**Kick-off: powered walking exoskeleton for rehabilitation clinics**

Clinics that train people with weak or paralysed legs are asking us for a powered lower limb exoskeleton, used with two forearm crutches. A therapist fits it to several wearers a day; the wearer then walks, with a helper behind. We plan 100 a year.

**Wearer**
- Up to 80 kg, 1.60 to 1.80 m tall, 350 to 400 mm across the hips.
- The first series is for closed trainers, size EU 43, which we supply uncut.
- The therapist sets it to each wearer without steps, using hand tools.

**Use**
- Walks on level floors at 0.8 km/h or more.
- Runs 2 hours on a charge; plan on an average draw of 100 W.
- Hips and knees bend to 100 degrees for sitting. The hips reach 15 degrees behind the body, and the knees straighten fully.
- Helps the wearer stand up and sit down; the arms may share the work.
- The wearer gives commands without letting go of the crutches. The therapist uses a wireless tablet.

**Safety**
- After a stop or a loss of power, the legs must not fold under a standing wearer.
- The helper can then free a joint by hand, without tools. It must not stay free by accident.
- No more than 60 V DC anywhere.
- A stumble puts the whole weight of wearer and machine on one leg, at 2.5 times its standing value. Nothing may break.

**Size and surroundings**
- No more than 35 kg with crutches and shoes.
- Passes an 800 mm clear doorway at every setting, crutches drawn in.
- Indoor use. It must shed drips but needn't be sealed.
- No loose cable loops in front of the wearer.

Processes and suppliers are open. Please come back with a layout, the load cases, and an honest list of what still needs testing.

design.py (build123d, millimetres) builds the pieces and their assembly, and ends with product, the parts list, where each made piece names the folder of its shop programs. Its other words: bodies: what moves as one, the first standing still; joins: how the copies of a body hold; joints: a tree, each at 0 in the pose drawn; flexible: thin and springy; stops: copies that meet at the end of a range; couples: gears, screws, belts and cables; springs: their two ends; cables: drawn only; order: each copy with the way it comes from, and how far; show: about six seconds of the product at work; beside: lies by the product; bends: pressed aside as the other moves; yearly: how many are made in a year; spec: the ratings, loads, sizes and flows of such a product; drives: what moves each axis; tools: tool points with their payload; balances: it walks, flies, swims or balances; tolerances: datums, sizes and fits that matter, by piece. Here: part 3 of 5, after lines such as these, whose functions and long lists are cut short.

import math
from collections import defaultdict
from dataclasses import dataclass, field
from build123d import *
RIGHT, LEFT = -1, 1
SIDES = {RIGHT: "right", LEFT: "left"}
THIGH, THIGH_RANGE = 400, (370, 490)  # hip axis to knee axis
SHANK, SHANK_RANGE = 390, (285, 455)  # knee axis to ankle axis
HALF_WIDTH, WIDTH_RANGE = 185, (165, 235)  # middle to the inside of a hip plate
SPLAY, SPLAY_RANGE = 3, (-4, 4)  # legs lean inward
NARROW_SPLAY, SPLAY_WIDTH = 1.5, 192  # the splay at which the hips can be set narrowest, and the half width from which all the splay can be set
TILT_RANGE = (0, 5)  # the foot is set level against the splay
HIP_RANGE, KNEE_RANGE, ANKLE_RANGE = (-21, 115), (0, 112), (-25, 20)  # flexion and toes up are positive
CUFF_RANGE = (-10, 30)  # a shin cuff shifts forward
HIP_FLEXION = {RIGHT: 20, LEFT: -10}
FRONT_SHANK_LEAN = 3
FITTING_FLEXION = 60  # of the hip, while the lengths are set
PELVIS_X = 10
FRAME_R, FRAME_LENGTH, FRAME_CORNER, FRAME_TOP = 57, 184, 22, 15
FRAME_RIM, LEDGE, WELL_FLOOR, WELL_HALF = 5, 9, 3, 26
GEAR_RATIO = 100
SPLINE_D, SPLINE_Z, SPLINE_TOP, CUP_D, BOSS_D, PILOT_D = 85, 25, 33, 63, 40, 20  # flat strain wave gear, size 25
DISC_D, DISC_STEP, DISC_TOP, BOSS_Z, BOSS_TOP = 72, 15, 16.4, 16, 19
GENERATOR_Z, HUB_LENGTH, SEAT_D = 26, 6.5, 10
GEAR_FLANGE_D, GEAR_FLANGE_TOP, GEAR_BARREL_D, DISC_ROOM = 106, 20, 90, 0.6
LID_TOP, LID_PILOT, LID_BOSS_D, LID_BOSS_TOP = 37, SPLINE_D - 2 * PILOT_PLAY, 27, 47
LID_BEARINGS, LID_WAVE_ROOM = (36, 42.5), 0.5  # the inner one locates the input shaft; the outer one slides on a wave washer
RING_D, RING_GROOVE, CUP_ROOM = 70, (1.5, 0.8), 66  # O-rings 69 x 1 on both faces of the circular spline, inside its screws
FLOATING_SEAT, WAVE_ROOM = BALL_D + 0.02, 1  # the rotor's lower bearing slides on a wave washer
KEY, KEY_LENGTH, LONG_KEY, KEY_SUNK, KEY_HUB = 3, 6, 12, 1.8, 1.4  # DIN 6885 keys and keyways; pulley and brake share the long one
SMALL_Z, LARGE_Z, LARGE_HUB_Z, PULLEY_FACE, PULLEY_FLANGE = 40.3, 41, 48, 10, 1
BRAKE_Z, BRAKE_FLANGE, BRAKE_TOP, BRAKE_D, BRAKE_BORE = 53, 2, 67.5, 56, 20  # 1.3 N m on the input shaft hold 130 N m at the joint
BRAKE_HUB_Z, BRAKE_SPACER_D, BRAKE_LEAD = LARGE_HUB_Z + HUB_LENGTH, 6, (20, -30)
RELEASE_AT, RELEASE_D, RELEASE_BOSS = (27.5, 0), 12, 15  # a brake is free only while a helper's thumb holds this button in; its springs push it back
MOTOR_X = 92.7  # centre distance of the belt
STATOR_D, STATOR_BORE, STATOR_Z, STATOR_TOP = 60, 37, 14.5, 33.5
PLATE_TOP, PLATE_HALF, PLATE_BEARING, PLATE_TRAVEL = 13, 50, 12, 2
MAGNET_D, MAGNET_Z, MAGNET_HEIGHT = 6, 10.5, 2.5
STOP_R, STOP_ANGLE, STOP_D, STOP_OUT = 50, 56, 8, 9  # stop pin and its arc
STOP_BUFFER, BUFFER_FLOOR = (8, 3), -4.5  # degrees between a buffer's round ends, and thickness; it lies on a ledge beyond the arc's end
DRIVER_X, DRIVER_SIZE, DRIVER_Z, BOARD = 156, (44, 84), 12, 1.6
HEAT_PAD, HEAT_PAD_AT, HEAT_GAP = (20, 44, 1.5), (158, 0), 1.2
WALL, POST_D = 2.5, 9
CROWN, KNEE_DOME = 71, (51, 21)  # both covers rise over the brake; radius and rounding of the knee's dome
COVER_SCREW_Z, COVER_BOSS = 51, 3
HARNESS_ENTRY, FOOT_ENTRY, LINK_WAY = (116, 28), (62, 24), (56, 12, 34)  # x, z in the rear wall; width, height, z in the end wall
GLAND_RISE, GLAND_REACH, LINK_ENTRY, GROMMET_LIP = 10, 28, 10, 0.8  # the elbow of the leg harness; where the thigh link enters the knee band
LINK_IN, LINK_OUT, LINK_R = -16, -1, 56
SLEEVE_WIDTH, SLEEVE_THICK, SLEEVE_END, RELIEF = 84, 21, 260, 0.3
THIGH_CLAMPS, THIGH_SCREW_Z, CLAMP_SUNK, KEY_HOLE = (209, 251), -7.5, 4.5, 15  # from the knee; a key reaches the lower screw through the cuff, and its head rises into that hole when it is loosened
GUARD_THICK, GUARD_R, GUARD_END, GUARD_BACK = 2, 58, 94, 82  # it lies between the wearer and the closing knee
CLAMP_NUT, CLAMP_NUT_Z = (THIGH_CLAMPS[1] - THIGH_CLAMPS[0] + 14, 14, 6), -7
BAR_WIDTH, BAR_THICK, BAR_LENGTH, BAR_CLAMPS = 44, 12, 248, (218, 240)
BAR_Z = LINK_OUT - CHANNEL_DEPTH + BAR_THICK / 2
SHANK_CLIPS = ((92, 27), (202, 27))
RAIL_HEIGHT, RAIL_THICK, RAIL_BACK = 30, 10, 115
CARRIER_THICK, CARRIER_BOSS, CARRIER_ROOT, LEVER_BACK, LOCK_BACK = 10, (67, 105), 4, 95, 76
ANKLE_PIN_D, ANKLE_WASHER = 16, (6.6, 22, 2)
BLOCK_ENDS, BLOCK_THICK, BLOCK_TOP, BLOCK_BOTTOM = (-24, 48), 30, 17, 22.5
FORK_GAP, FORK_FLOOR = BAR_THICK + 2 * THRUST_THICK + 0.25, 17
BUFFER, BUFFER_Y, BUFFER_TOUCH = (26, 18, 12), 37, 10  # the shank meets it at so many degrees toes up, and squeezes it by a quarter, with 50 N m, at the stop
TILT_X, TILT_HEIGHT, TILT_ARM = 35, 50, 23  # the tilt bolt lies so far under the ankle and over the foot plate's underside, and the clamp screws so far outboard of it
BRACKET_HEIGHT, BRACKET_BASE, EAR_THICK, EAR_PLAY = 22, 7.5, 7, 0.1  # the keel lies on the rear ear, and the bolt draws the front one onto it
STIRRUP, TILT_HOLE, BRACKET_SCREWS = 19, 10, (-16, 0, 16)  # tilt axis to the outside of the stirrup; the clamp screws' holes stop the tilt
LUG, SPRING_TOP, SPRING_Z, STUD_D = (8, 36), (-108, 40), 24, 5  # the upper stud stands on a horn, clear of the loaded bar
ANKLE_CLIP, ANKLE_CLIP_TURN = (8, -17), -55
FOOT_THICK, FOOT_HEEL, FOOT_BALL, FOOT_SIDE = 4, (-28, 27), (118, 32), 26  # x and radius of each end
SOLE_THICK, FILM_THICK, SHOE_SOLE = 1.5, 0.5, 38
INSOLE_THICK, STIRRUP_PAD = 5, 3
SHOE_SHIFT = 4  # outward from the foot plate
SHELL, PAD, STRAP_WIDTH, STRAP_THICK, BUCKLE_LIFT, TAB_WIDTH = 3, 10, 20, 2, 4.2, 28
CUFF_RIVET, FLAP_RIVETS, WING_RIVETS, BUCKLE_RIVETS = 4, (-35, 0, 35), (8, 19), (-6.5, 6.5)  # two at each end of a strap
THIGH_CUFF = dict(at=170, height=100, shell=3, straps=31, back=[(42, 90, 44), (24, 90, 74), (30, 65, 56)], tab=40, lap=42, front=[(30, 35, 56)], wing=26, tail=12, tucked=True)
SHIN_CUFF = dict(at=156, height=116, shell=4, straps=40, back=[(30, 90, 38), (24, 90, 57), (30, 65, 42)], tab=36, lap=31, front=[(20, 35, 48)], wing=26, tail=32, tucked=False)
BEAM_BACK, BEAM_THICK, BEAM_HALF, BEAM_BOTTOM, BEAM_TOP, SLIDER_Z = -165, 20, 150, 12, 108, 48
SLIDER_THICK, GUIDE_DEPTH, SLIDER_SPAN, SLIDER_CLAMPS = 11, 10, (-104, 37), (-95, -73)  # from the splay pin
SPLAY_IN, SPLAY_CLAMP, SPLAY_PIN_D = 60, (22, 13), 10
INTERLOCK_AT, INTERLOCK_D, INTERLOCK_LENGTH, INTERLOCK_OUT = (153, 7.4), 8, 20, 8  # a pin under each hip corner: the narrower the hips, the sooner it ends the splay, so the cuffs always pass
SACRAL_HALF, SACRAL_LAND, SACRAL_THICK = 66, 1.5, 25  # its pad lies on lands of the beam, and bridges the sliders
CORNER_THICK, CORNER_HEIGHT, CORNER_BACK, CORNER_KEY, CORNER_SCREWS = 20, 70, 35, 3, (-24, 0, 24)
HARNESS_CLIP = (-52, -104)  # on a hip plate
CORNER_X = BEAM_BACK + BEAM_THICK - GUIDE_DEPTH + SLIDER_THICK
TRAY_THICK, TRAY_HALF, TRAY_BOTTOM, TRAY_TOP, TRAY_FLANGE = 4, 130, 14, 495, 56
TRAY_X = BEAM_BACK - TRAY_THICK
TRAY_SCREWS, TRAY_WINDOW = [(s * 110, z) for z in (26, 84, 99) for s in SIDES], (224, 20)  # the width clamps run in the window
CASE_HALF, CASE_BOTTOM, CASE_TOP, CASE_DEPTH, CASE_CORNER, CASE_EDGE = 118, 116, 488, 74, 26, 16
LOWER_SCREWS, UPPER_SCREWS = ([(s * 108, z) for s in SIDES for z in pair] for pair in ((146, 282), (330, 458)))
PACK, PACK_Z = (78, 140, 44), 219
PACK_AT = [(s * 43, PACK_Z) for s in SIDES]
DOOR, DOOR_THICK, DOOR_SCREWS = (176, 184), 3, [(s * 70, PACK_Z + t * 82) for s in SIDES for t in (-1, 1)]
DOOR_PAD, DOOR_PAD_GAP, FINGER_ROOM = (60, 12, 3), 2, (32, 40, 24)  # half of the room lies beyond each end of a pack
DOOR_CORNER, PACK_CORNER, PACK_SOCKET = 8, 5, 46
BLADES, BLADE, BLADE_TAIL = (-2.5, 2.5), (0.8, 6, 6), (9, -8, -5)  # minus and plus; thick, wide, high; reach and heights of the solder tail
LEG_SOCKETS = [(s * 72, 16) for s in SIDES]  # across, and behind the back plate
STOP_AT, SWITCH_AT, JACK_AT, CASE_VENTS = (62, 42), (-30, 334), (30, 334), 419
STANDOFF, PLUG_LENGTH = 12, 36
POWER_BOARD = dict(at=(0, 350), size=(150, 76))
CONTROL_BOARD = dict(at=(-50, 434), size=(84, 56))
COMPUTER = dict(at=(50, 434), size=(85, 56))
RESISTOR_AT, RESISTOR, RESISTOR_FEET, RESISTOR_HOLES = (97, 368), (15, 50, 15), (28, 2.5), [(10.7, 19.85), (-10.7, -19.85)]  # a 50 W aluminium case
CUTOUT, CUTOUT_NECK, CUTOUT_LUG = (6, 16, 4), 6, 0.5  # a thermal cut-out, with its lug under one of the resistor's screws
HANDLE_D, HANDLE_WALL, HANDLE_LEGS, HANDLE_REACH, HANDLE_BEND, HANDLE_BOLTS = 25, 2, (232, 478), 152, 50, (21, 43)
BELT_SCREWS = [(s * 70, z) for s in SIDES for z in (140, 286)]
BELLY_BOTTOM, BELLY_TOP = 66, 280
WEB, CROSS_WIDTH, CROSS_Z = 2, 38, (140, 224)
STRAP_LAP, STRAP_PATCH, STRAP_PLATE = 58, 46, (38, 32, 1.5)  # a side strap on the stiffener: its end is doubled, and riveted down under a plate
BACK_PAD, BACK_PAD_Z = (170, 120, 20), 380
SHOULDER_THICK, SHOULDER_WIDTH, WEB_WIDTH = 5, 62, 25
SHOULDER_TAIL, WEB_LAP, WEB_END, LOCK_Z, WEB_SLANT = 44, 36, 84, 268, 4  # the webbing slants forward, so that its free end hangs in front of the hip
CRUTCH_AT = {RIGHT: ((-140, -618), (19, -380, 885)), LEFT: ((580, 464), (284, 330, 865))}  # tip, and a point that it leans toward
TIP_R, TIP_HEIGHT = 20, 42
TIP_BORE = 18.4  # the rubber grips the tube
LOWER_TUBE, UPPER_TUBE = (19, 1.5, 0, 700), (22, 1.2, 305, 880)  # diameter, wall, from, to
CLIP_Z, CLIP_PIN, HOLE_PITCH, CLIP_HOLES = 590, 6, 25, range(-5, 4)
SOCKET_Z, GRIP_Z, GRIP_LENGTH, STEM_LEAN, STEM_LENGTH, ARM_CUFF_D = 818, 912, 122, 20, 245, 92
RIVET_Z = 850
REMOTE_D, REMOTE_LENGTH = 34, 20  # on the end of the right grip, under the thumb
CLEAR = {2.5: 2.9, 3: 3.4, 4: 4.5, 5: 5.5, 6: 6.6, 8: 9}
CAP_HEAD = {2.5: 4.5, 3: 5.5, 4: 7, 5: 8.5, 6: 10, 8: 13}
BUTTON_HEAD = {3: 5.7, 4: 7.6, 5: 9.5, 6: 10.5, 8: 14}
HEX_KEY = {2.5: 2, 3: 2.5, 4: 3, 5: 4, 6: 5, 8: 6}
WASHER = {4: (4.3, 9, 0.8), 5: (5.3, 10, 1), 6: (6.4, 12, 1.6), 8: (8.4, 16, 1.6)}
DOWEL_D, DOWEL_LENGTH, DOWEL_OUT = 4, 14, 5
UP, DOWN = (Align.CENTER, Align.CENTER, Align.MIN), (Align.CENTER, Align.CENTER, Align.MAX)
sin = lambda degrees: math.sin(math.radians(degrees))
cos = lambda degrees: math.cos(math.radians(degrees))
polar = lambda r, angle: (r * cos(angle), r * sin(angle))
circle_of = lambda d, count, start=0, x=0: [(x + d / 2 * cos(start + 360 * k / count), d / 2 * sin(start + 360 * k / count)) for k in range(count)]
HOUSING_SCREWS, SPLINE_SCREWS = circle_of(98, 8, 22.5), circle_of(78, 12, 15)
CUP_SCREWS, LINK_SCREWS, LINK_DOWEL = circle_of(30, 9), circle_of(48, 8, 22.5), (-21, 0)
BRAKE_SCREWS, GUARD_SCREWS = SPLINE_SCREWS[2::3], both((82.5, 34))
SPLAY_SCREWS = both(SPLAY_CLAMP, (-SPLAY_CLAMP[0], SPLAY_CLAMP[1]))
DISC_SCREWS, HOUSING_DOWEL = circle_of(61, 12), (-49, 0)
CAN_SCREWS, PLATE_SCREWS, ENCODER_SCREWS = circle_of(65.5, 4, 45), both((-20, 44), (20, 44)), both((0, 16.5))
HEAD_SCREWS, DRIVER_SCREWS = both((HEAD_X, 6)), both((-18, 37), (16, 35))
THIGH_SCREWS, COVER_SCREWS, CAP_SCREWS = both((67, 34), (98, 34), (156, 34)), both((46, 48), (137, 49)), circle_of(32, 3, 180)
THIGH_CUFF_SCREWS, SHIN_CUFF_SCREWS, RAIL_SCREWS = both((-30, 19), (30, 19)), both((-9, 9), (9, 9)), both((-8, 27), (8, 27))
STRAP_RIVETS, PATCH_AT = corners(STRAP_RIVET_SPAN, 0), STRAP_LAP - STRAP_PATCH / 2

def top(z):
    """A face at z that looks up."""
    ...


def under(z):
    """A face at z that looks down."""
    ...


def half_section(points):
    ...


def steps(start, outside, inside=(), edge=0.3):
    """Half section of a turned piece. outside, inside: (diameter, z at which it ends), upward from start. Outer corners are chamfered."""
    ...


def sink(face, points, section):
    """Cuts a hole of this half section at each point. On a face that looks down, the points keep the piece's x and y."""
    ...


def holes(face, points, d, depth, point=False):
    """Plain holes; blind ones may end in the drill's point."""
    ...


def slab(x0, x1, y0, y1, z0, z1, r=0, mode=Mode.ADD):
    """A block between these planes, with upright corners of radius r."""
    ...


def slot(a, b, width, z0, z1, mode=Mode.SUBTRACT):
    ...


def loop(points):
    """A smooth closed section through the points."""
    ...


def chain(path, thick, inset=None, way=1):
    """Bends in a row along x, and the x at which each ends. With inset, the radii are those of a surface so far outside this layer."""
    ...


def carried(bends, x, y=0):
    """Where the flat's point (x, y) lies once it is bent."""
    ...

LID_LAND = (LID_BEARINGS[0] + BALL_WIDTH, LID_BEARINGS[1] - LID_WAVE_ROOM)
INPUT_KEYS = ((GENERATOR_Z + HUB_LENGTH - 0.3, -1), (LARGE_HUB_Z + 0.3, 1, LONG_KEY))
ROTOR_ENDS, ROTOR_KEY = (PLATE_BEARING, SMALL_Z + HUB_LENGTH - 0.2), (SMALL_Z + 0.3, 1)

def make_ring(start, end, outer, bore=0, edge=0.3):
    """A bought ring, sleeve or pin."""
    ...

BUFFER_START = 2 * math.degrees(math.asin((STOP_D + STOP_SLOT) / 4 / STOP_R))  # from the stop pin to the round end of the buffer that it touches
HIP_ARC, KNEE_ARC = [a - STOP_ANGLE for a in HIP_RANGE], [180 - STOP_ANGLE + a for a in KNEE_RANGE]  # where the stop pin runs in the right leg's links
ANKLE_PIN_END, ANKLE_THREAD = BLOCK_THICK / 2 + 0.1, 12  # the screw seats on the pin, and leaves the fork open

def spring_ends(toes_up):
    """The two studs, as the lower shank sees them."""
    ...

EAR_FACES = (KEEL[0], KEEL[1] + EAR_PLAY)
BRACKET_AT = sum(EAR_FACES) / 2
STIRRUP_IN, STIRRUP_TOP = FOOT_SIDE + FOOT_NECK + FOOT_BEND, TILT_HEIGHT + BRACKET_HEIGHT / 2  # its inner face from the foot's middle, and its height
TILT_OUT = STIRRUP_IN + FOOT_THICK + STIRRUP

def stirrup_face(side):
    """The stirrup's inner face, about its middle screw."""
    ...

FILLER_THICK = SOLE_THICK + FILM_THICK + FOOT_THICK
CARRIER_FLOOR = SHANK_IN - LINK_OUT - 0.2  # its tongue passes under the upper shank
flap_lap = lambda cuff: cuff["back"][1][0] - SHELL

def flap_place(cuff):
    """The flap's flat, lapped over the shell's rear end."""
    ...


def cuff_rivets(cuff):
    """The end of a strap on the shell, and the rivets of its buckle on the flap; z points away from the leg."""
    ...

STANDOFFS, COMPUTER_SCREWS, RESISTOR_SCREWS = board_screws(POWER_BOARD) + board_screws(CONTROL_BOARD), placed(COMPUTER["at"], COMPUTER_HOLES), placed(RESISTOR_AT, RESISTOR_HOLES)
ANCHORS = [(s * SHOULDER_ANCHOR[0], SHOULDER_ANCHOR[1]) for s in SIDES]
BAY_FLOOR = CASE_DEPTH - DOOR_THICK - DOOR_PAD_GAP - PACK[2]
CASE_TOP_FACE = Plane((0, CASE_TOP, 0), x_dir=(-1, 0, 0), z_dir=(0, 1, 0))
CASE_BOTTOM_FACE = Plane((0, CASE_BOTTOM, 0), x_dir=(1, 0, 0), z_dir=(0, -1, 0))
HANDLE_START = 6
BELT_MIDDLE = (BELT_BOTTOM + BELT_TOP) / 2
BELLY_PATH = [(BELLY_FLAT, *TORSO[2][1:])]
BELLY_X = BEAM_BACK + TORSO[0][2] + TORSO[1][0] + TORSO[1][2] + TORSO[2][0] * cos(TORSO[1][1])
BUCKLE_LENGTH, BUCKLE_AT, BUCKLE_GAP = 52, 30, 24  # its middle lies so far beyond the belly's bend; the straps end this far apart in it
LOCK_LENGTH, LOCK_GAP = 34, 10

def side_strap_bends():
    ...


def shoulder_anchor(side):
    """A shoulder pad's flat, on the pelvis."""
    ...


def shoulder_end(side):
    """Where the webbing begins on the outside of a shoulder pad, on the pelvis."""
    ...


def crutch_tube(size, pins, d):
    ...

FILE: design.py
def make_crutch_lower_tube():
    return crutch_tube(LOWER_TUBE, ([CLIP_Z + k * HOLE_PITCH for k in CLIP_HOLES],), (CLIP_PIN + 0.2,))


def make_crutch_handle():
    stem = Plane((0, 0, GRIP_Z), x_dir=(cos(STEM_LEAN), 0, sin(STEM_LEAN)), z_dir=(-sin(STEM_LEAN), 0, cos(STEM_LEAN)))
    r = ARM_CUFF_D / 2
    with BuildPart() as handle:
        spine = [(top(SOCKET_Z), 0, 15, 15), (top(RIVET_Z + 5), 0, 16, 15), (top(GRIP_Z - 18), 1, 21, 15), (stem.offset(25), -2, 16, 14),
                 (stem.offset(95), -3, 10, 13), (stem.offset(165), -3, 8, 14), (stem.offset(STEM_LENGTH - 25), -1, 4, 13)]
        add(Solid.make_loft([loop([(plane.location * Pos(x + a * cos(t), b * sin(t))).position for t in range(0, 360, 45)]) for plane, x, a, b in spine]))
        with BuildSketch(Plane.XZ):
            with BuildLine():
                Polyline((0, GRIP_Z + 12), (0, GRIP_Z), (GRIP_LENGTH, GRIP_Z), (GRIP_LENGTH, GRIP_Z + 13))
                Spline((GRIP_LENGTH, GRIP_Z + 13), (GRIP_LENGTH - 8, GRIP_Z + 19), (GRIP_LENGTH - 24, GRIP_Z + 15), (55, GRIP_Z + 16), (0, GRIP_Z + 12))
            make_face()
        revolve(axis=Axis((0, 0, GRIP_Z), (1, 0, 0)))
        with BuildPart(mode=Mode.PRIVATE) as cuff:  # open toward the front
            with BuildSketch(stem.offset(STEM_LENGTH - 80)):
                with Locations((r + 2, 0)):
                    Circle(r + 4)
                    Circle(r, mode=Mode.SUBTRACT)
            extrude(amount=80)
            with BuildSketch(Plane(stem.origin, x_dir=stem.x_dir, z_dir=(0, -1, 0))) as side:
                Polygon((-10, STEM_LENGTH - 78), (12, STEM_LENGTH - 78), (1.75 * r, STEM_LENGTH - 42), (1.75 * r, STEM_LENGTH - 4), (-10, STEM_LENGTH - 4), align=None)
                fillet(side.vertices().group_by(Axis.X)[-1], 14)
            extrude(amount=2 * r, both=True, mode=Mode.INTERSECT)
        add(cuff.part)
        holes(under(SOCKET_Z), [(0, 0)], UPPER_TUBE[0] + 0.2, UPPER_TUBE[3] - SOCKET_Z)
        for s in (1, -1):
            sink(Plane((0, s * 17, RIVET_Z), z_dir=(0, s, 0)), [(0, 0)], [(4, 0), (4, -3), (2.1, -3), (2.1, -17)])
    return handle.part


def make_crutch_remote():
    """Keys for stand, walk and sit on its end, stop on top, and four lamps for the charge and faults. z runs along the grip, x up."""
    with BuildPart() as remote:
        Cylinder(REMOTE_D / 2, REMOTE_LENGTH, align=UP)
        fillet(remote.edges().filter_by(GeomType.CIRCLE), 3)
        with Locations(*[(x, y, REMOTE_LENGTH) for x, y in circle_of(16, 3)]):
            Cylinder(4.5, 1.5, align=UP)
        with Locations(Plane.YZ.offset(REMOTE_D / 2 - 2) * Pos(0, REMOTE_LENGTH / 2)):
            Cylinder(5, 4, align=UP)
        with Locations(*[(*polar(REMOTE_D / 2, a), REMOTE_LENGTH / 2) for a in (35, 47, 59, 71)]):
            Sphere(1.2)
    return remote.part


def make_crutch_collar():
    end = UPPER_TUBE[2]
    with BuildPart() as collar:
        revolve(steps(end - 8, [(31, end + 20)], [(LOWER_TUBE[0] + 0.3, end), (UPPER_TUBE[0] + 0.2, end + 20)], 0.5), Axis.Z)
        fillet(collar.edges().filter_by(GeomType.CIRCLE).filter_by(lambda e: abs(e.radius - 15.5) < 0.01), 1)
    return collar.part


def make_crutch_clip():
    r = UPPER_TUBE[0] / 2
    with BuildPart() as clip:
        revolve(steps(CLIP_Z - 7, [(2 * r + 6, CLIP_Z + 7)], [(2 * r, CLIP_Z + 7)]), Axis.Z)
        slab(-r + 0.7, r - 0.7, 0, 2 * r, CLIP_Z - 7, CLIP_Z + 7, mode=Mode.SUBTRACT)
        with Locations(Plane((0, -r - 5, CLIP_Z), z_dir=(0, 1, 0))):
            Cylinder(CLIP_PIN / 2, 2 * r + 6, align=UP)
            Cylinder(5, 3.5, align=UP)
    return clip.part


def make_crutch_tip():
    with BuildPart() as tip:
        with BuildSketch(Plane.XZ):
            with BuildLine():
                CenterArc((0, 0), TIP_R, -90, 80)
                Polyline(polar(TIP_R, -10), (15, 16), (13, TIP_HEIGHT), (TIP_BORE / 2, TIP_HEIGHT), (TIP_BORE / 2, 0), (0, 0), (0, -TIP_R))
            make_face()
        revolve(axis=Axis.Z)
    return tip.part


# ======== Fasteners

def make_screw(standard, d, length):
    r, key = d / 2, HEX_KEY[d]
    shank = [(0, -length), (0.76 * r, -length), (r, 0.24 * r - length)]
    if standard == "ISO4762":
        height, head = d, [(r, 0), (CAP_HEAD[d] / 2, 0), (CAP_HEAD[d] / 2, 0.9 * d), (CAP_HEAD[d] / 2 - 0.1 * d, d)]
    elif standard == "ISO7380":
        big, key = BUTTON_HEAD[d] / 2, 0.65 * d
        height, head = 0.55 * d, [(r, 0), (big, 0), (big, 0.08 * d), (0.9 * big, 0.22 * d), (0.45 * big, 0.55 * d)]
    else:
        height, head, key = 0, [(r, -0.62 * d), (1.12 * d, 0)], 0.65 * d
    with BuildPart() as screw:
        revolve(half_section([*shank, *head, (0, height)]), Axis.Z)
        with BuildSketch(top(height)):
            RegularPolygon(key / 2, 6, major_radius=False)
        extrude(amount=-0.38 * d, mode=Mode.SUBTRACT)
    return screw.part


def make_washer(d):
    bore, outer, thick = WASHER[d]
    return make_ring(0, thick, outer, bore, 0)


def make_rivet(d, grip):
    with BuildPart() as rivet:
        head = [(d / 2, 0), (0.875 * d, 0), (0.6 * d, 0.4 * d), (0, 0.6 * d)]
        revolve(half_section([*[(r, -grip - z) for r, z in head[::-1]], *head]), Axis.Z)
    return rivet.part


def make_clinch_nut(d, shank, across, height):
    with BuildPart() as nut:
        revolve(steps(-0.9, [(shank, 0), (across, height)], [(d, height)], 0), Axis.Z)
    return nut.part


def make_grommet(bore, hole, lip=2):
    with BuildPart() as grommet:
        revolve(steps(-WALL - 1.5, [(hole + 3, -WALL), (hole, 0), (hole + 3, lip)], [(bore, lip)], 0.4), Axis.Z)
    return grommet.part


def make_harness_gland():
    """An elbow that seals and grips the cable, which leaves toward -x; the wall's face is z = 0."""
    with BuildPart() as gland:
        revolve(steps(-7, [(16, 0), (20, 2), (14.4, GLAND_RISE)]), Axis.Z)
        with Locations((0, 0, GLAND_RISE)):
            Sphere(7.4)
        with BuildSketch(Plane.YZ):
            with Locations((0, GLAND_RISE)):
                Circle(7)
        extrude(amount=12 - GLAND_REACH)
        with BuildSketch(Plane.YZ.offset(-GLAND_REACH)):
            with Locations((0, GLAND_RISE)):
                RegularPolygon(8.5, 6, major_radius=False)
        extrude(amount=12)
    return gland.part


def make_oval_grommet():
    width, height, _ = LINK_WAY
    with BuildPart() as grommet:
        for grow, z0, z1, mode in ((0, -WALL, 0, Mode.ADD), (3, -WALL - 1.5, -WALL, Mode.ADD), (3, 0, GROMMET_LIP, Mode.ADD), (-3, -2 * WALL, WALL, Mode.SUBTRACT)):
            slot(((height - width) / 2, 0), ((width - height) / 2, 0), height + grow, z0, z1, mode)
    return grommet.part


def make_cable_clip(d):
    """A P-clip about its screw; the cable runs along x."""
    with BuildPart() as clip:
        with BuildSketch(Plane.YZ):
            with Locations((d / 2 + 6, d / 2 + 1)):
                Circle(d / 2 + 1)
            with Locations((-4.5, 0)):
                Rectangle(d / 2 + 10.5, 2, align=Align.MIN)
            with Locations((d / 2 + 6, d / 2 + 1)):
                Circle(d / 2, mode=Mode.SUBTRACT)
        extrude(amount=4.5, both=True)
        holes(top(2), [(0, 0)], CLEAR[4], 2)
    return clip.part


# ======== The links' places

LEG_DROP = THIGH * cos(HIP_FLEXION[RIGHT]) + SHANK * cos(FRONT_SHANK_LEAN)
shank_lean = lambda hip: math.degrees(math.acos((LEG_DROP - THIGH * cos(hip)) / SHANK))  # with the foot on the floor
TOES_UP = {s: shank_lean(HIP_FLEXION[s]) for s in SIDES}
KNEE_FLEXION = {s: HIP_FLEXION[s] + TOES_UP[s] for s in SIDES}
FRAME_Y, SPLAY_Y = HALF_WIDTH - LINK_IN, HALF_WIDTH - SPLAY_IN
HIP_Z = SHOE_SOLE + SOLE_THICK + FILM_THICK + TILT_HEIGHT + (TILT_X + LEG_DROP + SLIDER_Z) * cos(SPLAY) + (FRAME_Y + BAR_Z - SPLAY_Y) * sin(SPLAY) - SLIDER_Z
PELVIS = Pos(PELVIS_X, 0, HIP_Z)
X, Y, Z = Vector(1, 0, 0), Vector(0, 1, 0), Vector(0, 0, 1)
FLIP = Rot(180, 0, 0)

frame_at = lambda origin, x, z: Plane(origin, x_dir=x, z_dir=z).location
spot = lambda place, x=0, y=0, z=0: (place * Pos(x, y, z)).position
heading = lambda place, way: spot(place, *way) - place.position
listed = lambda v: [round(c, 4) for c in v]
TRAY = PELVIS * frame_at((TRAY_X, 0, 0), -Y, -X)
BEAM = PELVIS * frame_at((BEAM_BACK, 0, 0), Y, X)


def leg_places(side):
    """Each link's frame: x down the link, z outward. Forward is +y on the right leg and -y on the left."""
    ahead = -side
    slider = PELVIS * frame_at((CORNER_X, side * SPLAY_Y, SLIDER_Z), side * Y, X)
    swing = PELVIS * Pos(0, side * SPLAY_Y, SLIDER_Z) * Rot(ahead * SPLAY, 0, 0) * Pos(0, -side * SPLAY_Y, -SLIDER_Z)
    hip = swing * frame_at((0, side * FRAME_Y, 0), -Z, side * Y)
    thigh = hip * Rot(0, 0, ahead * HIP_FLEXION[side])
    shank = thigh * Pos(THIGH, 0) * Rot(0, 0, -ahead * KNEE_FLEXION[side])
    forward = FLIP if side == LEFT else Location()
    bar = shank * Pos(SHANK, 0, BAR_Z) * forward
    block = bar * Rot(0, 0, TOES_UP[side])
    pivot = spot(block, TILT_X)
    return dict(slider=slider, corner=slider * Rot(0, 0, ahead * SPLAY), hip=hip, thigh=thigh, knee=thigh * Pos(THIGH, 0) * Rot(0, 0, 180), shank=shank, bar=bar, block=block,
                forward=forward, foot=Pos(pivot + Vector(0, ahead * TILT_OUT, -TILT_HEIGHT)))


LEGS = {side: leg_places(side) for side in SIDES}


# ======== Assembly, step by step

places, bodies, order = defaultdict(list), defaultdict(list, pelvis=[]), []
joins, joints, stops, couples, drives, springs, pressed_aside = [], [], [], [], [], [], []


class Bench:
    """Puts copies in place in one frame and on one body, and notes each step of the order."""

    def __init__(self, frame, body, steps):
        self.frame, self.body, self.steps = frame, body, steps

    def at(self, frame=None, body=None):
        return Bench(self.frame if frame is None else frame, body or self.body, self.steps)

    def aside(self, name, way, travel, frame=None, body=None):
        """A group that is built aside and then brought in."""
        group = Bench(self.frame if frame is None else frame, body or self.body, [])
        self.steps += [{"group": name, "steps": group.steps}, {"put": ["@" + name], "from": listed(heading(group.frame, way)), "travel": travel}]
        return group

    def put(self, piece, *spots, way=Z, travel=70, on=None, join=None, together=False, **words):
        names = []
        for place in spots or [Location()]:
            places[piece].append(self.frame * place)
            names.append(f"{piece}-{len(places[piece])}")
        bodies[on or self.body] += names
        joins.extend([name, *join] for name in names if join)
        if together:
            self.steps[-1]["put"] += names
        else:
            self.steps.append({"put": list(names), **(words or {"from": listed(heading(self.frame, way)), "travel": travel})})
        return names[0] if len(names) == 1 else names

    def screws(self, piece, face, points, washer=None, travel=60, **words):
        """Screws whose heads, or whose washers, bear on this face."""
        flip = -1 if face.z_dir.Z < -0.99 else 1
        spots = [face.location * Pos(x, flip * y) for x, y in points]
        if washer:
            self.put(f"Washer M{washer}", *spots, way=face.z_dir, travel=20, **words)
            spots = [place * Pos(0, 0, WASHER[washer][2]) for place in spots]
        return self.put(piece, *spots, way=face.z_dir, travel=travel, **words)

    def bearing(self, z, housing, shaft_body, way):
        self.put("Ball bearing outer ring", Pos(0, 0, z), way=way, join=housing and (housing, "press"))
        return self.put("Ball bearing inner ring", Pos(0, 0, z), on=shaft_body, together=True)

    def hub_screw(self, face, body):
        self.put("Hub washer", face.location, way=face.z_dir, on=body)
        self.put("Hub screw, thread lock", face.location * Pos(0, 0, 1), way=face.z_dir, on=body)


def joint(name, kind, on, moves, at, axis, span=None, now=0, **words):
    joints.append({"name": name, "type": kind, "on": on, "moves": moves, "at": listed(at), "axis": listed(axis), **words})
    if span:
        joints[-1]["range"] = [round(end - now, 3) for end in span]


def raised(side):
    """A leg is set with its foot off the floor."""
    return {f"{SIDES[side]} hip": FITTING_FLEXION - HIP_FLEXION[side]}


def stop(name, *pairs):
    ends = next(j["range"] for j in joints if j["name"] == name)
    stops.extend({"joint": name, "at": end, "between": list(pair)} for end, pair in zip(ends, pairs * 2))

def build_drive(bench, name, side, link, link_body, axis, ratio):
    """A thigh frame with gear, motor, belt, brake, encoders and driver. link: the frame of the link on its output."""
    shaft_body, rotor_body, fixed = f"{name} input shaft", f"{name} rotor", bench.body
    frame = bench.put("Thigh frame")
    # m6 in H7 is no sure press fit: the pin is set in retaining compound, and lies captive between gear housing and link
    pin = bench.put("Stop pin", Pos(*polar(STOP_R, side * STOP_ANGLE), -STOP_OUT), way=-Z, join=(frame, "glue"))
    bench.put("Dowel", Pos(*HOUSING_DOWEL, FRAME_TOP + DOWEL_OUT - DOWEL_LENGTH), join=(frame, "press"))
    bench.put("Output bearing outer ring")
    inner = bench.at(link, link_body).put("Output bearing inner ring", together=True)
    output = bench.aside(f"{name} output", -Z, 30, link, link_body)
    flange = output.put("Output flange")
    joins.append([inner, flange, "press"])
    output.put("Encoder ring", join=(flange, "glue"))
    output.put("Dowel", Pos(*LINK_DOWEL, LINK_OUT - DOWEL_OUT), way=-Z, join=(flange, "press"))
    bench.put("Output encoder read head", way=-Z)
    bench.screws("Encoder screw", under(3), HEAD_SCREWS)
    output = bench.at(link, link_body)
    output.put("Inner ring shim")
    output.put("Clamp disc")
    output.screws("Disc screw, thread lock", top(DISC_TOP), DISC_SCREWS)
    bench.put("Outer ring shim")
    bench.put("Gear housing")  # its pilot and the clamp disc take liquid sealant
    bench.screws("Gear housing screw", top(GEAR_FLANGE_TOP), HOUSING_SCREWS)
    cup = output.put("Flexspline")
    output.screws("Flexspline screw, thread lock", top(BOSS_TOP), CUP_SCREWS)
    bench.put("Gear O-ring", Pos(0, 0, SPLINE_Z - RING_GROOVE[1] / 2))
    bench.put("Circular spline")

    lid_group = bench.aside(f"{name} gear lid", Z, 40)
    lid = lid_group.put("Gear lid")
    lid_group.put("Gear O-ring", Pos(0, 0, SPLINE_TOP + RING_GROOVE[1] / 2), way=-Z)
    rings = [lid_group.bearing(LID_BEARINGS[0], lid, shaft_body, -Z)]
    lid_group.put("Lip seal", way=-Z, join=(lid, "press"))
    shaft = lid_group.put("Input shaft", way=-Z, on=shaft_body)
    lid_group.put("Shaft spacer", on=shaft_body)
    lid_group.put("Lid wave washer", Pos(0, 0, LID_LAND[1]))
    rings.append(lid_group.bearing(LID_BEARINGS[1], None, shaft_body, Z))
    lid_group.put("Shaft shim", on=shaft_body)
    joins.extend([ring, shaft, "press"] for ring in rings)
    for piece, length, (z, way, *_) in zip(("Key", "Long key"), (KEY_LENGTH, LONG_KEY), INPUT_KEYS):
        lid_group.put(piece, Pos(0, 0, z + way * length / 2), way=X, travel=60, on=shaft_body)
    generator = lid_group.put("Wave generator", way=-Z, on=shaft_body)
    lid_group.hub_screw(under(GENERATOR_Z), shaft_body)
    # The input shaft is turned while these are tightened, so that the circular spline centres itself on the wave generator
    bench.screws("Spline screw", top(LID_TOP), [p for p in SPLINE_SCREWS if p not in BRAKE_SCREWS])

    motor = bench.aside(f"{name} motor", Z, 60, bench.frame * Pos(MOTOR_X, 0))
    motor.put("Motor plate")
    motor.put("Wave washer", Pos(0, 0, PLATE_BEARING - WAVE_ROOM))
    rings = [motor.bearing(PLATE_BEARING, None, rotor_body, Z)]
    spindle = motor.aside(f"{name} spindle", Z, 50, body=rotor_body)
    shaft = spindle.put("Rotor shaft")
    rotor = spindle.put("Motor rotor", way=-Z, join=(shaft, "glue"))
    spindle.put("Encoder magnet", Pos(0, 0, MAGNET_Z), way=-Z, join=(shaft, "glue"))
    shell = motor.aside(f"{name} stator", Z, 50)
    can = shell.put("Motor can")
    rings.append(shell.bearing(STATOR_TOP, can, rotor_body, -Z))
    stator = shell.put("Motor stator", way=-Z, join=(can, "glue"))
    joins.extend([ring, shaft, "press"] for ring in rings)
    motor.screws("Motor can screw", under(LEDGE), CAN_SCREWS)
    motor.put("Rotor encoder", way=-Z)
    motor.screws("Encoder screw", under(LEDGE - 2), ENCODER_SCREWS)
    motor.put("Key", Pos(0, 0, ROTOR_KEY[0] + KEY_LENGTH / 2), way=X, travel=50, on=rotor_body)
    small = motor.put("Small pulley", on=rotor_body)
    motor.hub_screw(top(SMALL_Z + HUB_LENGTH), rotor_body)
    bench.screws("Motor plate screw", top(PLATE_TOP), [(MOTOR_X + x, y) for x, y in PLATE_SCREWS], washer=4)
    belt = bench.put("Toothed belt")
    large = bench.put("Large pulley", on=shaft_body)
    bench.put("Brake spacer", *[Pos(p) for p in BRAKE_SCREWS])
    bench.put("Brake")
    bench.put("Brake button", Pos(RELEASE_AT), together=True)
    bench.put("Brake hub", on=shaft_body, together=True)
    bench.screws("Brake screw, thread lock", top(BRAKE_Z + BRAKE_FLANGE), BRAKE_SCREWS)
    bench.hub_screw(top(BRAKE_HUB_Z + HUB_LENGTH), shaft_body)
    bench.put("Thermal pad", Pos(*HEAT_PAD_AT, DRIVER_Z - HEAT_GAP), join=(frame, "glue"))
    bench.put("Driver board", Pos(DRIVER_X, 0, DRIVER_Z))
    bench.screws("Board screw", top(DRIVER_Z + BOARD), [(DRIVER_X + x, y) for x, y in DRIVER_SCREWS])

    joint(shaft_body, "hinge", fixed, shaft_body, bench.frame.position, axis)
    joint(rotor_body, "hinge", fixed, rotor_body, spot(bench.frame, MOTOR_X), axis)
    couples.append({"follows": shaft_body, "drive": name, "ratio": ratio, "between": [generator, cup], "unit": True})
    couples.append({"follows": rotor_body, "drive": shaft_body, "between": [small, large], "belt": belt})
    drives.append({"joint": name, "by": [stator, rotor], "rated": 47, "peak": 90, "speed": 178, "brake": True})
    return pin


def fit_link(bench, name, piece, arc, ahead, travel=70):
    """Screws a link to a drive's output; gives it and the buffers at the two ends of the joint's range."""
    group = bench.aside(f"{name} link", -Z, travel)
    link = group.put(piece)
    reach = BUFFER_START + STOP_BUFFER[0] / 2
    buffers = group.put("Stop buffer", *[Rot(0, 0, ahead * a) * Pos(0, 0, BUFFER_FLOOR) for a in (arc[0] - reach, arc[1] + reach)], join=(link, "glue"))
    bench.screws("Link screw, thread lock", under(LINK_IN + 5.5), LINK_SCREWS)
    return link, buffers


def fit_covers(bench, name, side, part):
    band = bench.aside(f"{name} band", Z, 70)
    band.put(f"{SIDES[side].capitalize()} {part} band")
    end_wall = lambda y: frame_at((FRAME_LENGTH, y, LINK_WAY[2]), Y, X)
    rear_wall = lambda rear, x, z: frame_at((x, rear * FRAME_R, z), X, rear * Y)
    if part == "hip":
        band.put("Harness gland", rear_wall(side, *HARNESS_ENTRY), way=side * Y, travel=20)
        band.put("Gland nut", rear_wall(side, *HARNESS_ENTRY) * Pos(0, 0, -WALL) * FLIP, way=-side * Y, travel=20)
        band.put("Oval grommet", end_wall(0), in_place="opened")
    else:
        band.put("Foot cable grommet", rear_wall(-side, *FOOT_ENTRY), in_place="opened")
        band.put("Link grommet", end_wall(side * LINK_ENTRY), in_place="opened")
    cover = bench.aside(f"{name} cover", Z, 40)
    cover.put(f"{part.capitalize()} cover")
    cover.put(f"{part.capitalize()} cap", Pos(0, 0, CROWN))
    cover.screws("Cap screw, thread lock", under(CROWN - WALL), CAP_SCREWS)
    bench.screws("Cover screw, thread lock", top(COVER_SCREW_Z), COVER_SCREWS)


def fit_cuff(bench, name, part, cuff, screws):
    """bench: in the frame of the shell's flat."""
    group = bench.aside(name, Z, 60)
    shell = group.put(f"{part} cuff shell")
    flap = group.at(group.frame * flap_place(cuff))
    flap.put(f"{part} cuff flap", way=Y, travel=130)
    flap.put(f"{part} flap rivet", *[Pos(-flap_lap(cuff) / 2, y) * FLIP for y in FLAP_RIVETS], way=-Z, travel=30)
    start, buckle = cuff_rivets(cuff)
    for y in (cuff["straps"], -cuff["straps"]):
        out = lambda place: heading(place, Z)
        group.put("Ratchet buckle", Pos(0, y) * buckle, way=out(buckle), travel=30)
        group.put("Buckle rivet", *[Pos(0, y) * buckle * Pos(0, k, 1.5) for k in BUCKLE_RIVETS], way=out(buckle), travel=30)
        group.put(f"{part} ladder strap", Pos(0, y), in_place="threaded")
        group.put("Washer M4", *[Pos(0, y) * start * Pos(x, 0, STRAP_THICK) for x in WING_RIVETS], way=out(start), travel=30)
        group.put(f"{part} strap rivet", *[Pos(0, y) * start * Pos(x, 0, STRAP_THICK + WASHER[4][2]) for x in WING_RIVETS], way=out(start), travel=30)
    bench.screws(f"{part} cuff screw", top(cuff["shell"]), [(y, x) for x, y in screws], washer=5, travel=25)
    bench.put(f"{part} cuff pad", Pos(0, 0, cuff["shell"]), way=Y, travel=130, join=(shell, "glue"))


def build_foot(bench, name, side):
    leg, ahead = LEGS[side], -side
    bar = bench.put("Lower shank")
    bench.put("Ankle bush", join=(bar, "press"))
    bench.put("Thrust washer", Pos(0, 0, BAR_THICK / 2))
    bench.put("Thrust washer", FLIP * Pos(0, 0, BAR_THICK / 2), way=-Z)
    out = ahead * Z  # outward, in the frames of the lower shank and the ankle block
    outward = Location() if side == RIGHT else FLIP
    ankle = bench.at(leg["block"], f"{name} ankle block")
    block = ankle.put(f"{SIDES[side].capitalize()} ankle block", outward, way=X, travel=60)
    ankle.put("Ankle pin", outward, way=-out)
    outside = ankle.at(leg["block"] * outward)
    outside.put("Ankle washer", Pos(0, 0, ANKLE_PIN_END))
    outside.screws("Ankle screw, thread lock", top(ANKLE_PIN_END + ANKLE_WASHER[2]), [(0, 0)])
    buffer = ankle.put("Ankle buffer", Pos(FORK_FLOOR - BUFFER[0] / 2, BUFFER_Y, -BUFFER[2] / 2), way=Y, travel=30, join=(block, "glue"))
    pressed_aside.append([buffer, bar])
    bench.put("Long spring stud", Pos(*SPRING_TOP) * outward * Pos(0, 0, BAR_THICK / 2), way=out)
    ankle.put("Short spring stud", Pos(*LUG) * outward * Pos(0, 0, BLOCK_THICK / 2), way=out)
    a, b = (Vector(p.X, p.Y, ahead * p.Z) for p in spring_ends(TOES_UP[side]))
    line = (b - a).normalized()
    a, b = a - line * STUD_D / 2, b + line * STUD_D / 2
    spring = bench.put(f"{SIDES[side].capitalize()} ankle spring", frame_at(a, Z, line), way=Y, travel=30)
    springs.append({"copy": spring, "from": [bench.body, listed(spot(leg["bar"], *a))], "to": [ankle.body, listed(spot(leg["bar"], *b))]})

    foot = bench.aside(f"{name} foot", ahead * Y, 60, leg["foot"], f"{name} foot")
    plate = foot.put(f"{SIDES[side].capitalize()} foot plate")
    layer = lambda z, thick: Pos(0, 0, z - thick) if side == RIGHT else Pos(0, 0, z) * FLIP
    film = foot.put("Foot sensor film", layer(0, FILM_THICK), way=-Z, join=(plate, "glue"))
    sole = foot.put("Sole", layer(-FILM_THICK, SOLE_THICK), way=-Z, join=(film, "glue"))
    bracket = foot.put("Tilt bracket", Pos(BRACKET_AT, side * TILT_OUT, TILT_HEIGHT) * Rot(0, 0, 90 - side * 90), way=side * Y)
    foot.screws("Stirrup screw, thread lock", stirrup_face(side), [(x, 0) for x in BRACKET_SCREWS])
    foot.put("Stirrup pad", Pos(0, side * (STIRRUP_IN - STIRRUP_PAD / 2)) * Rot(90, 0, 0) * Pos(0, 0, -STIRRUP_PAD / 2), way=ahead * Y, join=(plate, "glue"))
    insole = foot.put("Insole", layer(FOOT_THICK + INSOLE_THICK, INSOLE_THICK), way=ahead * Y, travel=120, join=(plate, "glue"))
    foot.put("Insole filler", layer(FOOT_THICK, FILLER_THICK), way=-Z, join=(insole, "glue"))
    rear, front = (Plane((TILT_X, y + s * EAR_THICK, 0), x_dir=X, z_dir=s * Y) for y, s in zip(EAR_FACES, (-1, 1)))
    ankle.screws("Tilt bolt", front, [(0, 0)], travel=110)
    clamps = [ankle.screws("Tilt clamp screw, thread lock", face, [(0, s * ahead * TILT_ARM)], washer=8) for face, s in ((rear, 1), (front, -1))]
    ankle.put("Tilt nut", rear.location, way=-Y)

    joint(f"{name} ankle", "hinge", bench.body, ankle.body, leg["bar"].position, heading(leg["bar"], Z), ANKLE_RANGE, TOES_UP[side], after=raised(side), holds_by="load")
    stop(f"{name} ankle", (bar, block))
    joint(f"{name} foot tilt", "hinge", ankle.body, foot.body, spot(leg["block"], TILT_X), side * X, TILT_RANGE, SPLAY, after=raised(side), holds_by=[bracket, block])
    stop(f"{name} foot tilt", (bracket, clamps[0]))
    return bar, sole


def build_leg(pelvis, side, beam):
    leg, name, ahead = LEGS[side], SIDES[side], -side
    arm, upper, lower, shank = (f"{name} {part}" for part in ("hip arm", "upper thigh", "lower thigh", "upper shank"))
    flexion = heading(leg["hip"], ahead * Z)

    slide = pelvis.aside(f"{name} hip slider", X, 150, leg["slider"], f"{name} hip slider")
    slider = slide.put("Hip slider")
    slide.put("Splay pin", Pos(0, 0, -7), join=(slider, "press"))
    swing = slide.at(leg["corner"], arm)
    corner = swing.put("Hip corner")
    splay_screws = slide.screws("Pelvis clamp screw", top(CORNER_THICK - 9), SPLAY_SCREWS)
    width_screws = pelvis.at(leg["slider"], slide.body).screws("Pelvis clamp screw", under(BEAM_BACK - CORNER_X), [(x, 0) for x in SLIDER_CLAMPS], washer=8)
    joint(f"{name} hip width", "slide", "pelvis", slide.body, leg["slider"].position, side * Y, WIDTH_RANGE, HALF_WIDTH, after=raised(side) | {f"{name} hip splay": NARROW_SPLAY - SPLAY}, holds_by=[slider, beam])
    stop(f"{name} hip width", *[(screw, beam) for screw in width_screws])
    joint(f"{name} hip splay", "hinge", slide.body, arm, leg["slider"].position, ahead * X, SPLAY_RANGE, SPLAY, after=raised(side) | {f"{name} hip width": SPLAY_WIDTH - HALF_WIDTH}, holds_by=[corner, slider])
    stop(f"{name} hip splay", (splay_screws[0], corner))

    limb = pelvis.aside(f"{name} leg", Z, 120, leg["thigh"], upper)
    hip_pin = build_drive(limb, f"{name} hip", side, leg["hip"], arm, flexion, GEAR_RATIO)
    runner = limb.aside(f"{name} thigh slide", -Z, 70)
    bar = runner.put("Thigh slide")
    runner.at(leg["knee"], lower).put("Clamp nut", Pos(sum(THIGH_CLAMPS) / 2, 0, CLAMP_NUT_Z))
    limb.screws("Frame screw, thread lock", under(THIGH_SCREW_Z), THIGH_SCREWS[:4])
    fit_covers(limb, f"{name} hip", side, "hip")
    hip_plate, buffers = fit_link(limb.at(leg["hip"], arm), f"{name} hip", f"{name.capitalize()} hip plate", HIP_ARC, ahead)
    joint(f"{name} hip", "hinge", arm, upper, leg["hip"].position, flexion, HIP_RANGE, HIP_FLEXION[side])
    stop(f"{name} hip", *[(hip_pin, buffer) for buffer in buffers])

    half = limb.aside(f"{name} lower thigh", -X, 260, leg["knee"], lower)
    knee_pin = build_drive(half, f"{name} knee", side, leg["shank"], shank, -flexion, -GEAR_RATIO)
    sleeve = half.put("Thigh sleeve", way=-Z)
    half.screws("Frame screw, thread lock", under(THIGH_SCREW_Z), THIGH_SCREWS)
    fit_covers(half, f"{name} knee", side, "knee")
    clamps = limb.at(leg["knee"], lower).screws("Thigh clamp screw", under(CLAMP_SUNK - SLEEVE_THICK), [(x, 0) for x in THIGH_CLAMPS])
    joint(f"{name} thigh length", "slide", upper, lower, spot(leg["thigh"], THIGH / 2), heading(leg["thigh"], X), THIGH_RANGE, THIGH, after=raised(side), holds_by=[bar, sleeve])
    stop(f"{name} thigh length", *[(screw, bar) for screw in clamps[::-1]])
    inward = lambda frame, x, z, forward: frame * frame_at((x, 0, z), forward * Y, -Z)
    fit_cuff(limb.at(inward(leg["knee"], THIGH_CUFF["at"], -SLEEVE_THICK, side), lower), f"{name} thigh cuff", "Thigh", THIGH_CUFF, THIGH_CUFF_SCREWS)

    shin = limb.at(leg["shank"], shank)
    link, buffers = fit_link(shin, f"{name} knee", "Upper shank", KNEE_ARC, ahead, 20)
    guard = limb.at(leg["knee"], lower)
    guard.put("Knee guard", Pos(0, 0, -SLEEVE_THICK - GUARD_THICK / 2) * leg["forward"] * Pos(0, 0, -GUARD_THICK / 2), way=-Z, travel=20)
    guard.screws("Guard screw, thread lock", under(-SLEEVE_THICK - GUARD_THICK), GUARD_SCREWS)
    joint(f"{name} knee", "hinge", lower, shank, leg["knee"].position, -flexion, KNEE_RANGE, KNEE_FLEXION[side])
    stop(f"{name} knee", *[(knee_pin, buffer) for buffer in buffers])
    low = limb.aside(f"{name} lower shank", ahead * Z, 40, leg["bar"], f"{name} lower shank")
    bar, sole = build_foot(low, name, side)
    clamps = shin.screws("Shank clamp screw", top(BAR_Z + BAR_THICK / 2), [(x, 0) for x in BAR_CLAMPS], washer=8)
    joint(f"{name} shank length", "slide", shank, low.body, spot(leg["shank"], SHANK / 2), heading(leg["shank"], X), SHANK_RANGE, SHANK, after=raised(side), holds_by=[bar, link])
    stop(f"{name} shank length", *[(screw, bar) for screw in clamps[::-1]])

    level = leg["shank"] * Pos(SHIN_CUFF["at"], 0, LINK_OUT) * Rot(0, 0, 0 if side == RIGHT else 180)
    rail = shin.at(level).put("Cuff rail")
    shin.at(level).screws("Rail screw", top(RAIL_THICK), RAIL_SCREWS)
    cuff = limb.aside(f"{name} shin cuff", -Z, 40, level, f"{name} shin cuff")
    carrier = cuff.put("Cuff carrier")
    fit_cuff(cuff.at(inward(level, 0, CARRIER_FLOOR - CARRIER_THICK, 1)), f"{name} shin shell", "Shin", SHIN_CUFF, SHIN_CUFF_SCREWS)
    # The lever holds the cuff while it is fitted; the lock screw then holds it against the knee drive's peak of 580 N
    lock = limb.at(level, cuff.body).screws("Cuff lock screw", top(RAIL_THICK), [(0, -LOCK_BACK)], washer=6)
    lever = limb.at(level, cuff.body).put("Clamp lever", Pos(0, -LEVER_BACK, RAIL_THICK) * Rot(0, 0, -90 + ahead * 130))
    joint(f"{name} shin cuff", "slide", shank, cuff.body, level.position, heading(level, Y), CUFF_RANGE, holds_by=[carrier, rail])
    stop(f"{name} shin cuff", (lever, rail), (lock, rail))

    hip = pelvis.at(leg["hip"], arm)
    hip.screws("Frame screw, thread lock", top(THIGH_SCREW_Z), [(y - SLIDER_Z, ahead * (CORNER_X + CORNER_THICK / 2)) for y in CORNER_SCREWS])
    hip.put("Hip pad", Pos(0, 0, LINK_IN - PAD / 2) * leg["forward"] * Pos(0, 0, -PAD / 2), way=-Z, travel=30, join=(hip_plate, "glue"))
    pelvis.at(leg["corner"], arm).put("Corner pad", Pos(0, 0, CORNER_THICK), way=-X, travel=100, join=(corner, "glue"))
    clip = (HARNESS_CLIP[0], ahead * HARNESS_CLIP[1])
    hip.put("Harness clip", Pos(*clip, LINK_OUT) * Rot(0, 0, -90))
    hip.screws("Clip screw", top(LINK_OUT + 2), [clip])
    shin = pelvis.at(leg["shank"], shank)
    clips = [(x, side * y) for x, y in SHANK_CLIPS]
    shin.put("Foot cable clip", *[Pos(x, y, LINK_OUT) * Rot(0, 0, 90 - side * 90) for x, y in clips])
    shin.screws("Clip screw", top(LINK_OUT + 2), clips)
    ankle = pelvis.at(leg["block"] * leg["forward"], f"{name} ankle block")
    clip = (ANKLE_CLIP[0], ahead * ANKLE_CLIP[1])
    ankle.put("Foot cable clip", Pos(*clip, BLOCK_THICK / 2) * Rot(0, 0, ahead * ANKLE_CLIP_TURN + 90 - side * 90))
    ankle.screws("Clip screw", top(BLOCK_THICK / 2 + 2), [clip])
    # The foot plate lies in the shoe as an insole; the wearer's foot and the shoe's straps keep it there
    pelvis.at(leg["foot"], f"{name} foot").put("Shoe", Pos(0, side * SHOE_SHIFT, -FILM_THICK - SOLE_THICK - SHOE_SOLE), in_place="opened", join=(sole, "rests"))


def build_back_unit(pelvis):
    tray = pelvis.aside("back plate", Z, 40, TRAY)
    plate = tray.put("Back plate", Pos(0, 0, -TRAY_THICK))
    tray.put("Standoff", *[Pos(x, y, -TRAY_THICK) for x, y in STANDOFFS], way=-Z, join=(plate, "press"))
    tray.put("Computer standoff", *[Pos(x, y, -TRAY_THICK) for x, y in COMPUTER_SCREWS], way=-Z, join=(plate, "press"))
    tray.put("Clinch nut", *[Pos(x, y) for x, y in BELT_SCREWS + ANCHORS], join=(plate, "press"))
    for s in SIDES:
        across, start = s * (TRAY_HALF + HANDLE_D / 2), HANDLE_START - TRAY_THICK
        grip = tray.aside(f"{SIDES[-s]} handle", X * s, 40)
        grip.put("Helper handle", frame_at((across, HANDLE_LEGS[s < 0], start), Z, -s * X))
        grip.put("Handle insert", *[Pos(across, y, start) for y in HANDLE_LEGS], way=-Z)
        tray.put("Handle screw, thread lock", *[frame_at((s * (TRAY_HALF - TRAY_THICK), y, z - TRAY_THICK), Y, -s * X) for y in HANDLE_LEGS for z in HANDLE_BOLTS], way=-s * X)
    tray = pelvis.at(TRAY)
    tray.screws("Back plate screw, thread lock", top(0), TRAY_SCREWS)
    for piece, board in (("Power board", POWER_BOARD), ("Control board", CONTROL_BOARD), ("Computer", COMPUTER)):
        tray.put(piece, Pos(*board["at"], STANDOFF - TRAY_THICK))
    tray.screws("Board screw", top(STANDOFF - TRAY_THICK + BOARD), STANDOFFS)
    tray.screws("Computer screw", top(STANDOFF - TRAY_THICK + BOARD), COMPUTER_SCREWS)
    tray.put("Braking resistor", Pos(RESISTOR_AT))  # the back plate is its heat sink
    tray.put("Thermal cut-out", Pos(*RESISTOR_SCREWS[0], RESISTOR_FEET[1]))
    for at, lug in zip(RESISTOR_SCREWS, (CUTOUT_LUG, 0)):
        tray.screws("Resistor screw", top(RESISTOR_FEET[1] + lug), [at])

    def panel_part(case, piece, nut, face, points, *ways):
        case.put(piece, *[face.location * Pos(p) for p in points], way=face.z_dir, travel=45)
        case.put(nut, *[face.location * Pos(*p, -WALL) * FLIP for p in points], path=[listed(heading(case.frame, way)) for way in ways])

    case = tray.aside("battery housing", Z, 90)
    housing = case.put("Battery housing")
    case.put("Insert M4", *[Pos(x, y) * FLIP for x, y in LOWER_SCREWS], way=-Z, join=(housing, "press"))
    case.put("Insert M3", *[Pos(x, y, CASE_DEPTH - DOOR_THICK) for x, y in DOOR_SCREWS], join=(housing, "press"))
    for x, y in PACK_AT:
        case.put("Battery socket", Pos(x, y + PACK_SOCKET, BAY_FLOOR), way=-Z, join=(housing, "glue"))
        case.put("Battery blade", *[Pos(x + k, y + PACK_SOCKET, BAY_FLOOR) for k in BLADES], together=True)
    panel_part(case, "Leg socket", "Panel nut M16", CASE_BOTTOM_FACE, LEG_SOCKETS, 11 * Y, -40 * Z)
    tray.screws("Housing screw", under(-TRAY_THICK), LOWER_SCREWS)
    case = tray.aside("electronics cover", Z, 90)
    cover = case.put("Electronics cover")
    case.put("Insert M4", *[Pos(x, y) * FLIP for x, y in UPPER_SCREWS], way=-Z, join=(cover, "press"))
    case.put("Power switch", Pos(*SWITCH_AT, CASE_DEPTH), join=(cover, "snap"))
    panel_part(case, "Stop button", "Panel nut M16", CASE_TOP_FACE, [STOP_AT], -32 * Y, -70 * Z)
    panel_part(case, "Charge socket", "Panel nut M8", top(CASE_DEPTH), [JACK_AT], -90 * Z)
    tray.screws("Housing screw", under(-TRAY_THICK), UPPER_SCREWS)
    tray.put("Battery pack", *[Pos(x, y, BAY_FLOOR) for x, y in PACK_AT])
    lid = tray.aside("battery door", Z, 40)
    door = lid.put("Battery door", Pos(0, PACK_Z, CASE_DEPTH - DOOR_THICK))
    lid.put("Door pad", *[Pos(x, y + s * (PACK[1] / 2 - DOOR_PAD[1]), CASE_DEPTH - DOOR_THICK - DOOR_PAD[2]) for x, y in PACK_AT for s in SIDES], way=-Z, join=(door, "glue"))
    tray.screws("Board screw", top(CASE_DEPTH), DOOR_SCREWS)
    return plate


def build_harness(pelvis, plate):
    back = lambda z, x=BEAM_BACK: frame_at((x, 0, z), Y, X)
    belly = lambda z: frame_at((BELLY_X, 0, z), Y, -X)

    def buckle_at(z, side):
        bends, ends = chain(BELLY_PATH, WEB, -WEB, side)
        return belly(z) * Pos(0, 0, -WEB) * carried(bends, side * (ends[0] + BUCKLE_AT)) * Rot(0, 0, 90 - side * 90)

    girdle, side_straps, buckles = pelvis.aside("belt", Z, 400), {}, {}
    stiffener = girdle.put("Belt stiffener", back(BELT_MIDDLE))
    for z in CROSS_Z:
        for side in SIDES:
            start, (bends, ends) = buckle_at(z, side) * Pos(BUCKLE_GAP / 2, 0), side_strap_bends()
            group = girdle.aside(f"{SIDES[side]} side strap {z}", side * Y, 70)
            buckles[z, side] = group.put("Belt buckle", buckle_at(z, side))
            side_straps[z, side] = group.put("Side strap", start, in_place="threaded", join=(buckles[z, side], "sew"))
            patch = start * carried(bends, ends[0] + PATCH_AT) * FLIP
            group.put("Strap doubler", patch, way=side * Y, join=(side_straps[z, side], "sew"))
            girdle.put("Strap plate", patch * Pos(0, 0, WEB), way=side * Y)
            girdle.put("Side strap rivet", *[patch * Pos(x, y, WEB + STRAP_PLATE[2]) for x, y in STRAP_RIVETS], way=side * Y)
    pelvis.at(PELVIS * back(0)).screws("Belt screw", top(SHELL), BELT_SCREWS, washer=5)
    belt = pelvis.put("Torso belt", back(BELT_MIDDLE, BEAM_BACK + SHELL), travel=400, join=(stiffener, "glue"))
    pelvis.put("Back pad", back(BELT_MIDDLE, BEAM_BACK + SHELL + PAD), way=X, join=(belt, "glue"))
    pelvis.put("Back pad", back(BACK_PAD_Z), way=X, join=(plate, "glue"))
    straps = [pelvis.put("Cross strap", belly(z) * Pos(0, 0, -WEB), in_place="threaded") for z in CROSS_Z]
    # Cross straps and adjusting straps are not sewn to their buckles and locks: each is wound round a bar of its buckle or lock, which pinches the tail and holds it as it is pulled
    joins.extend([strap, buckles[z, side], "tie"] for z, strap in zip(CROSS_Z, straps) for side in SIDES)
    middle = (BELLY_BOTTOM + BELLY_TOP) / 2
    panel = pelvis.put("Belly panel", belly(middle), travel=300)
    joins.extend([strap, panel, "sew"] for strap in straps)
    pelvis.put("Belly pad", belly(middle) * Pos(0, 0, SHELL), travel=300, join=(panel, "glue"))
    for side in SIDES:
        pad = pelvis.put(f"{SIDES[side].capitalize()} shoulder pad", shoulder_anchor(side), travel=300)
        pelvis.at(PELVIS * shoulder_anchor(side)).screws("Anchor screw, thread lock", top(SHOULDER_THICK), [(0, 0)], washer=5, travel=25)
        end = shoulder_end(side)
        end *= Rot(0, 0, side * WEB_SLANT) * Pos(end.position.Z - LOCK_Z, 0)
        group = pelvis.aside(f"{SIDES[side]} shoulder webbing", -heading(end, Z), 70)
        lock = group.put("Ladder lock", end)
        web = group.put("Shoulder webbing", end * Pos(-LOCK_GAP / 2, 0), in_place="threaded", join=(lock, "sew"))
        joins.append([web, pad, "sew"])
        strap = pelvis.put("Adjusting strap", end * Pos(LOCK_GAP / 2, 0), in_place="threaded", join=(lock, "tie"))
        joins.append([strap, side_straps[CROSS_Z[0], side], "sew"])


def build_crutch(side):
    (x, y), toward = CRUTCH_AT[side]
    up = (Vector(toward) - Vector(x, y, TIP_R)).normalized()
    crutch = Bench(Location(), "pelvis", order).aside(f"{SIDES[side]} crutch", side * Y, 200, frame_at((x, y, TIP_R), X - up * up.X, up))
    upper = crutch.put("Crutch upper tube")
    handle = crutch.put("Crutch handle", travel=100, join=(upper, "glue"))
    crutch.put("Crutch rivet", frame_at((0, 14, RIVET_Z), X, Y), way=Y, join=(handle, "stake"))
    if side == RIGHT:
        crutch.put("Crutch remote", frame_at((GRIP_LENGTH, 0, GRIP_Z), Z, X), way=X, join=(handle, "glue"))
    crutch.put("Crutch collar", way=-Z, join=(upper, "glue"))
    lower = crutch.put("Crutch lower tube", way=-Z, travel=450)
    clip = crutch.put("Crutch clip", way=-Y, join=(upper, "snap"))
    joins.append([clip, lower, "clamp"])  # the clip's pin goes through both tubes, and sets the height in steps of one hole
    crutch.put("Crutch tip", way=-Z, join=(lower, "press"))
    return [name for step in crutch.steps for name in step["put"]]


pelvis = Bench(PELVIS, "pelvis", order)
beam = pelvis.at(BEAM).put("Pelvic beam")
pelvis.at(BEAM).put("Interlock pin", *[Pos(s * INTERLOCK_AT[0], INTERLOCK_AT[1], BEAM_THICK + INTERLOCK_OUT - INTERLOCK_LENGTH) for s in SIDES], join=(beam, "press"))
plate = build_back_unit(pelvis)
for side in SIDES:
    build_leg(pelvis, side, beam)
pelvis.at(BEAM).put("Sacral pad", Pos(0, (BEAM_BOTTOM + BEAM_TOP) / 2, BEAM_THICK + SACRAL_LAND), join=(beam, "glue"))
pelvis.at(TRAY).put("Leg plug", *[CASE_BOTTOM_FACE.location * Pos(p) for p in LEG_SOCKETS], way=-Y, travel=20)
build_harness(pelvis, plate)
crutches = build_crutch(RIGHT) + build_crutch(LEFT)

# ======== Cables
# Rails. Motor rail: two packs in series, 51.1 V (58.8 V full), through their two 30 A fuses, then a 15 A fuse and a 20 A DC relay a leg.
#   Each driver limits what it draws to 7 A: 14 A a leg and 28 A in all at most, 9.2 A a leg at rated load.
#   Logic rail: 12 V 1 A and 5 V 1.5 A from converters on the power board, behind the rocker switch; it feeds relays, control board and computer.
#   Each driver makes its own 12 V (gates) and 3.3 V (controller, encoders, foot film) from the motor rail.
# Packs: each has its own 30 A fuse, and behind that a 60 A bypass diode and a bleed resistor on the power board. The control board measures each:
#   it warns of the weaker one, evens them out while they charge, and stops the drives within 0.1 s when one cuts out and its diode takes the current.
#   Each pack's own protection board reads its thermistor.
# Motors (4.6 A, 9 A at peak): the three half bridges of the driver beside each, by three wires of 0.75 mm2.
# Brakes (48 V, 0.13 A): the same driver's brake output, by a two-core lead. Its two transistors lie in series: a brake opens only while
#   the driver commands it and the stop line is high, and closes by its springs at any stop or loss of power.
# Rotor encoders and output read heads: the same driver's two SSI inputs, each with its own clock and data line, by one five-core lead each.
# Foot films: the knee driver's four analogue inputs, by the screened five-core foot cable, coiled along the lower shank.
#   Its plug has six poles and the encoders' five, so that neither fits the other's socket; at the hips that socket stays empty.
# Hip drivers: leg harness (4 x 0.75 mm2, two cores a pole, with CAN pair and stop line) from the power board through leg socket and plug;
#   knee drivers: the thigh link.
# Stop button: its NC contacts lie in the stop line, which shuts down all gate drivers and closes the brakes, and in the relays' coil supply.
#   The control board's enable line drops both as well. The self-protecting precharge thermistor then still feeds the drivers' logic.
# Braking resistor (22 ohm, 2.7 A, 160 W while the wearer sits down): the clamp transistor on the power board, by two wires,
#   through the cut-out on its foot. That opens at 85 C if the transistor stays on, and stays open until the power is off.
# Charge socket: to the packs through its own fuse and diode on the power board. There are no fans.
# Crutch remote: its own coin cell, and Bluetooth to the computer; the gait halts if the link is lost.
# The plugs on the boards are left off the leads

HIP_LOOP, KNEE_LOOP = {RIGHT: 128, LEFT: 140}, {RIGHT: 102, LEFT: 85}
COIL_R, COIL_TURNS, COIL_BACK = 9.5, 8, 46  # the foot cable's coil takes up the shank's length and the ankle's swing
TAIL_X, TAIL_TOP = -29, 44  # where the foot cable meets the film's tail

cables = []
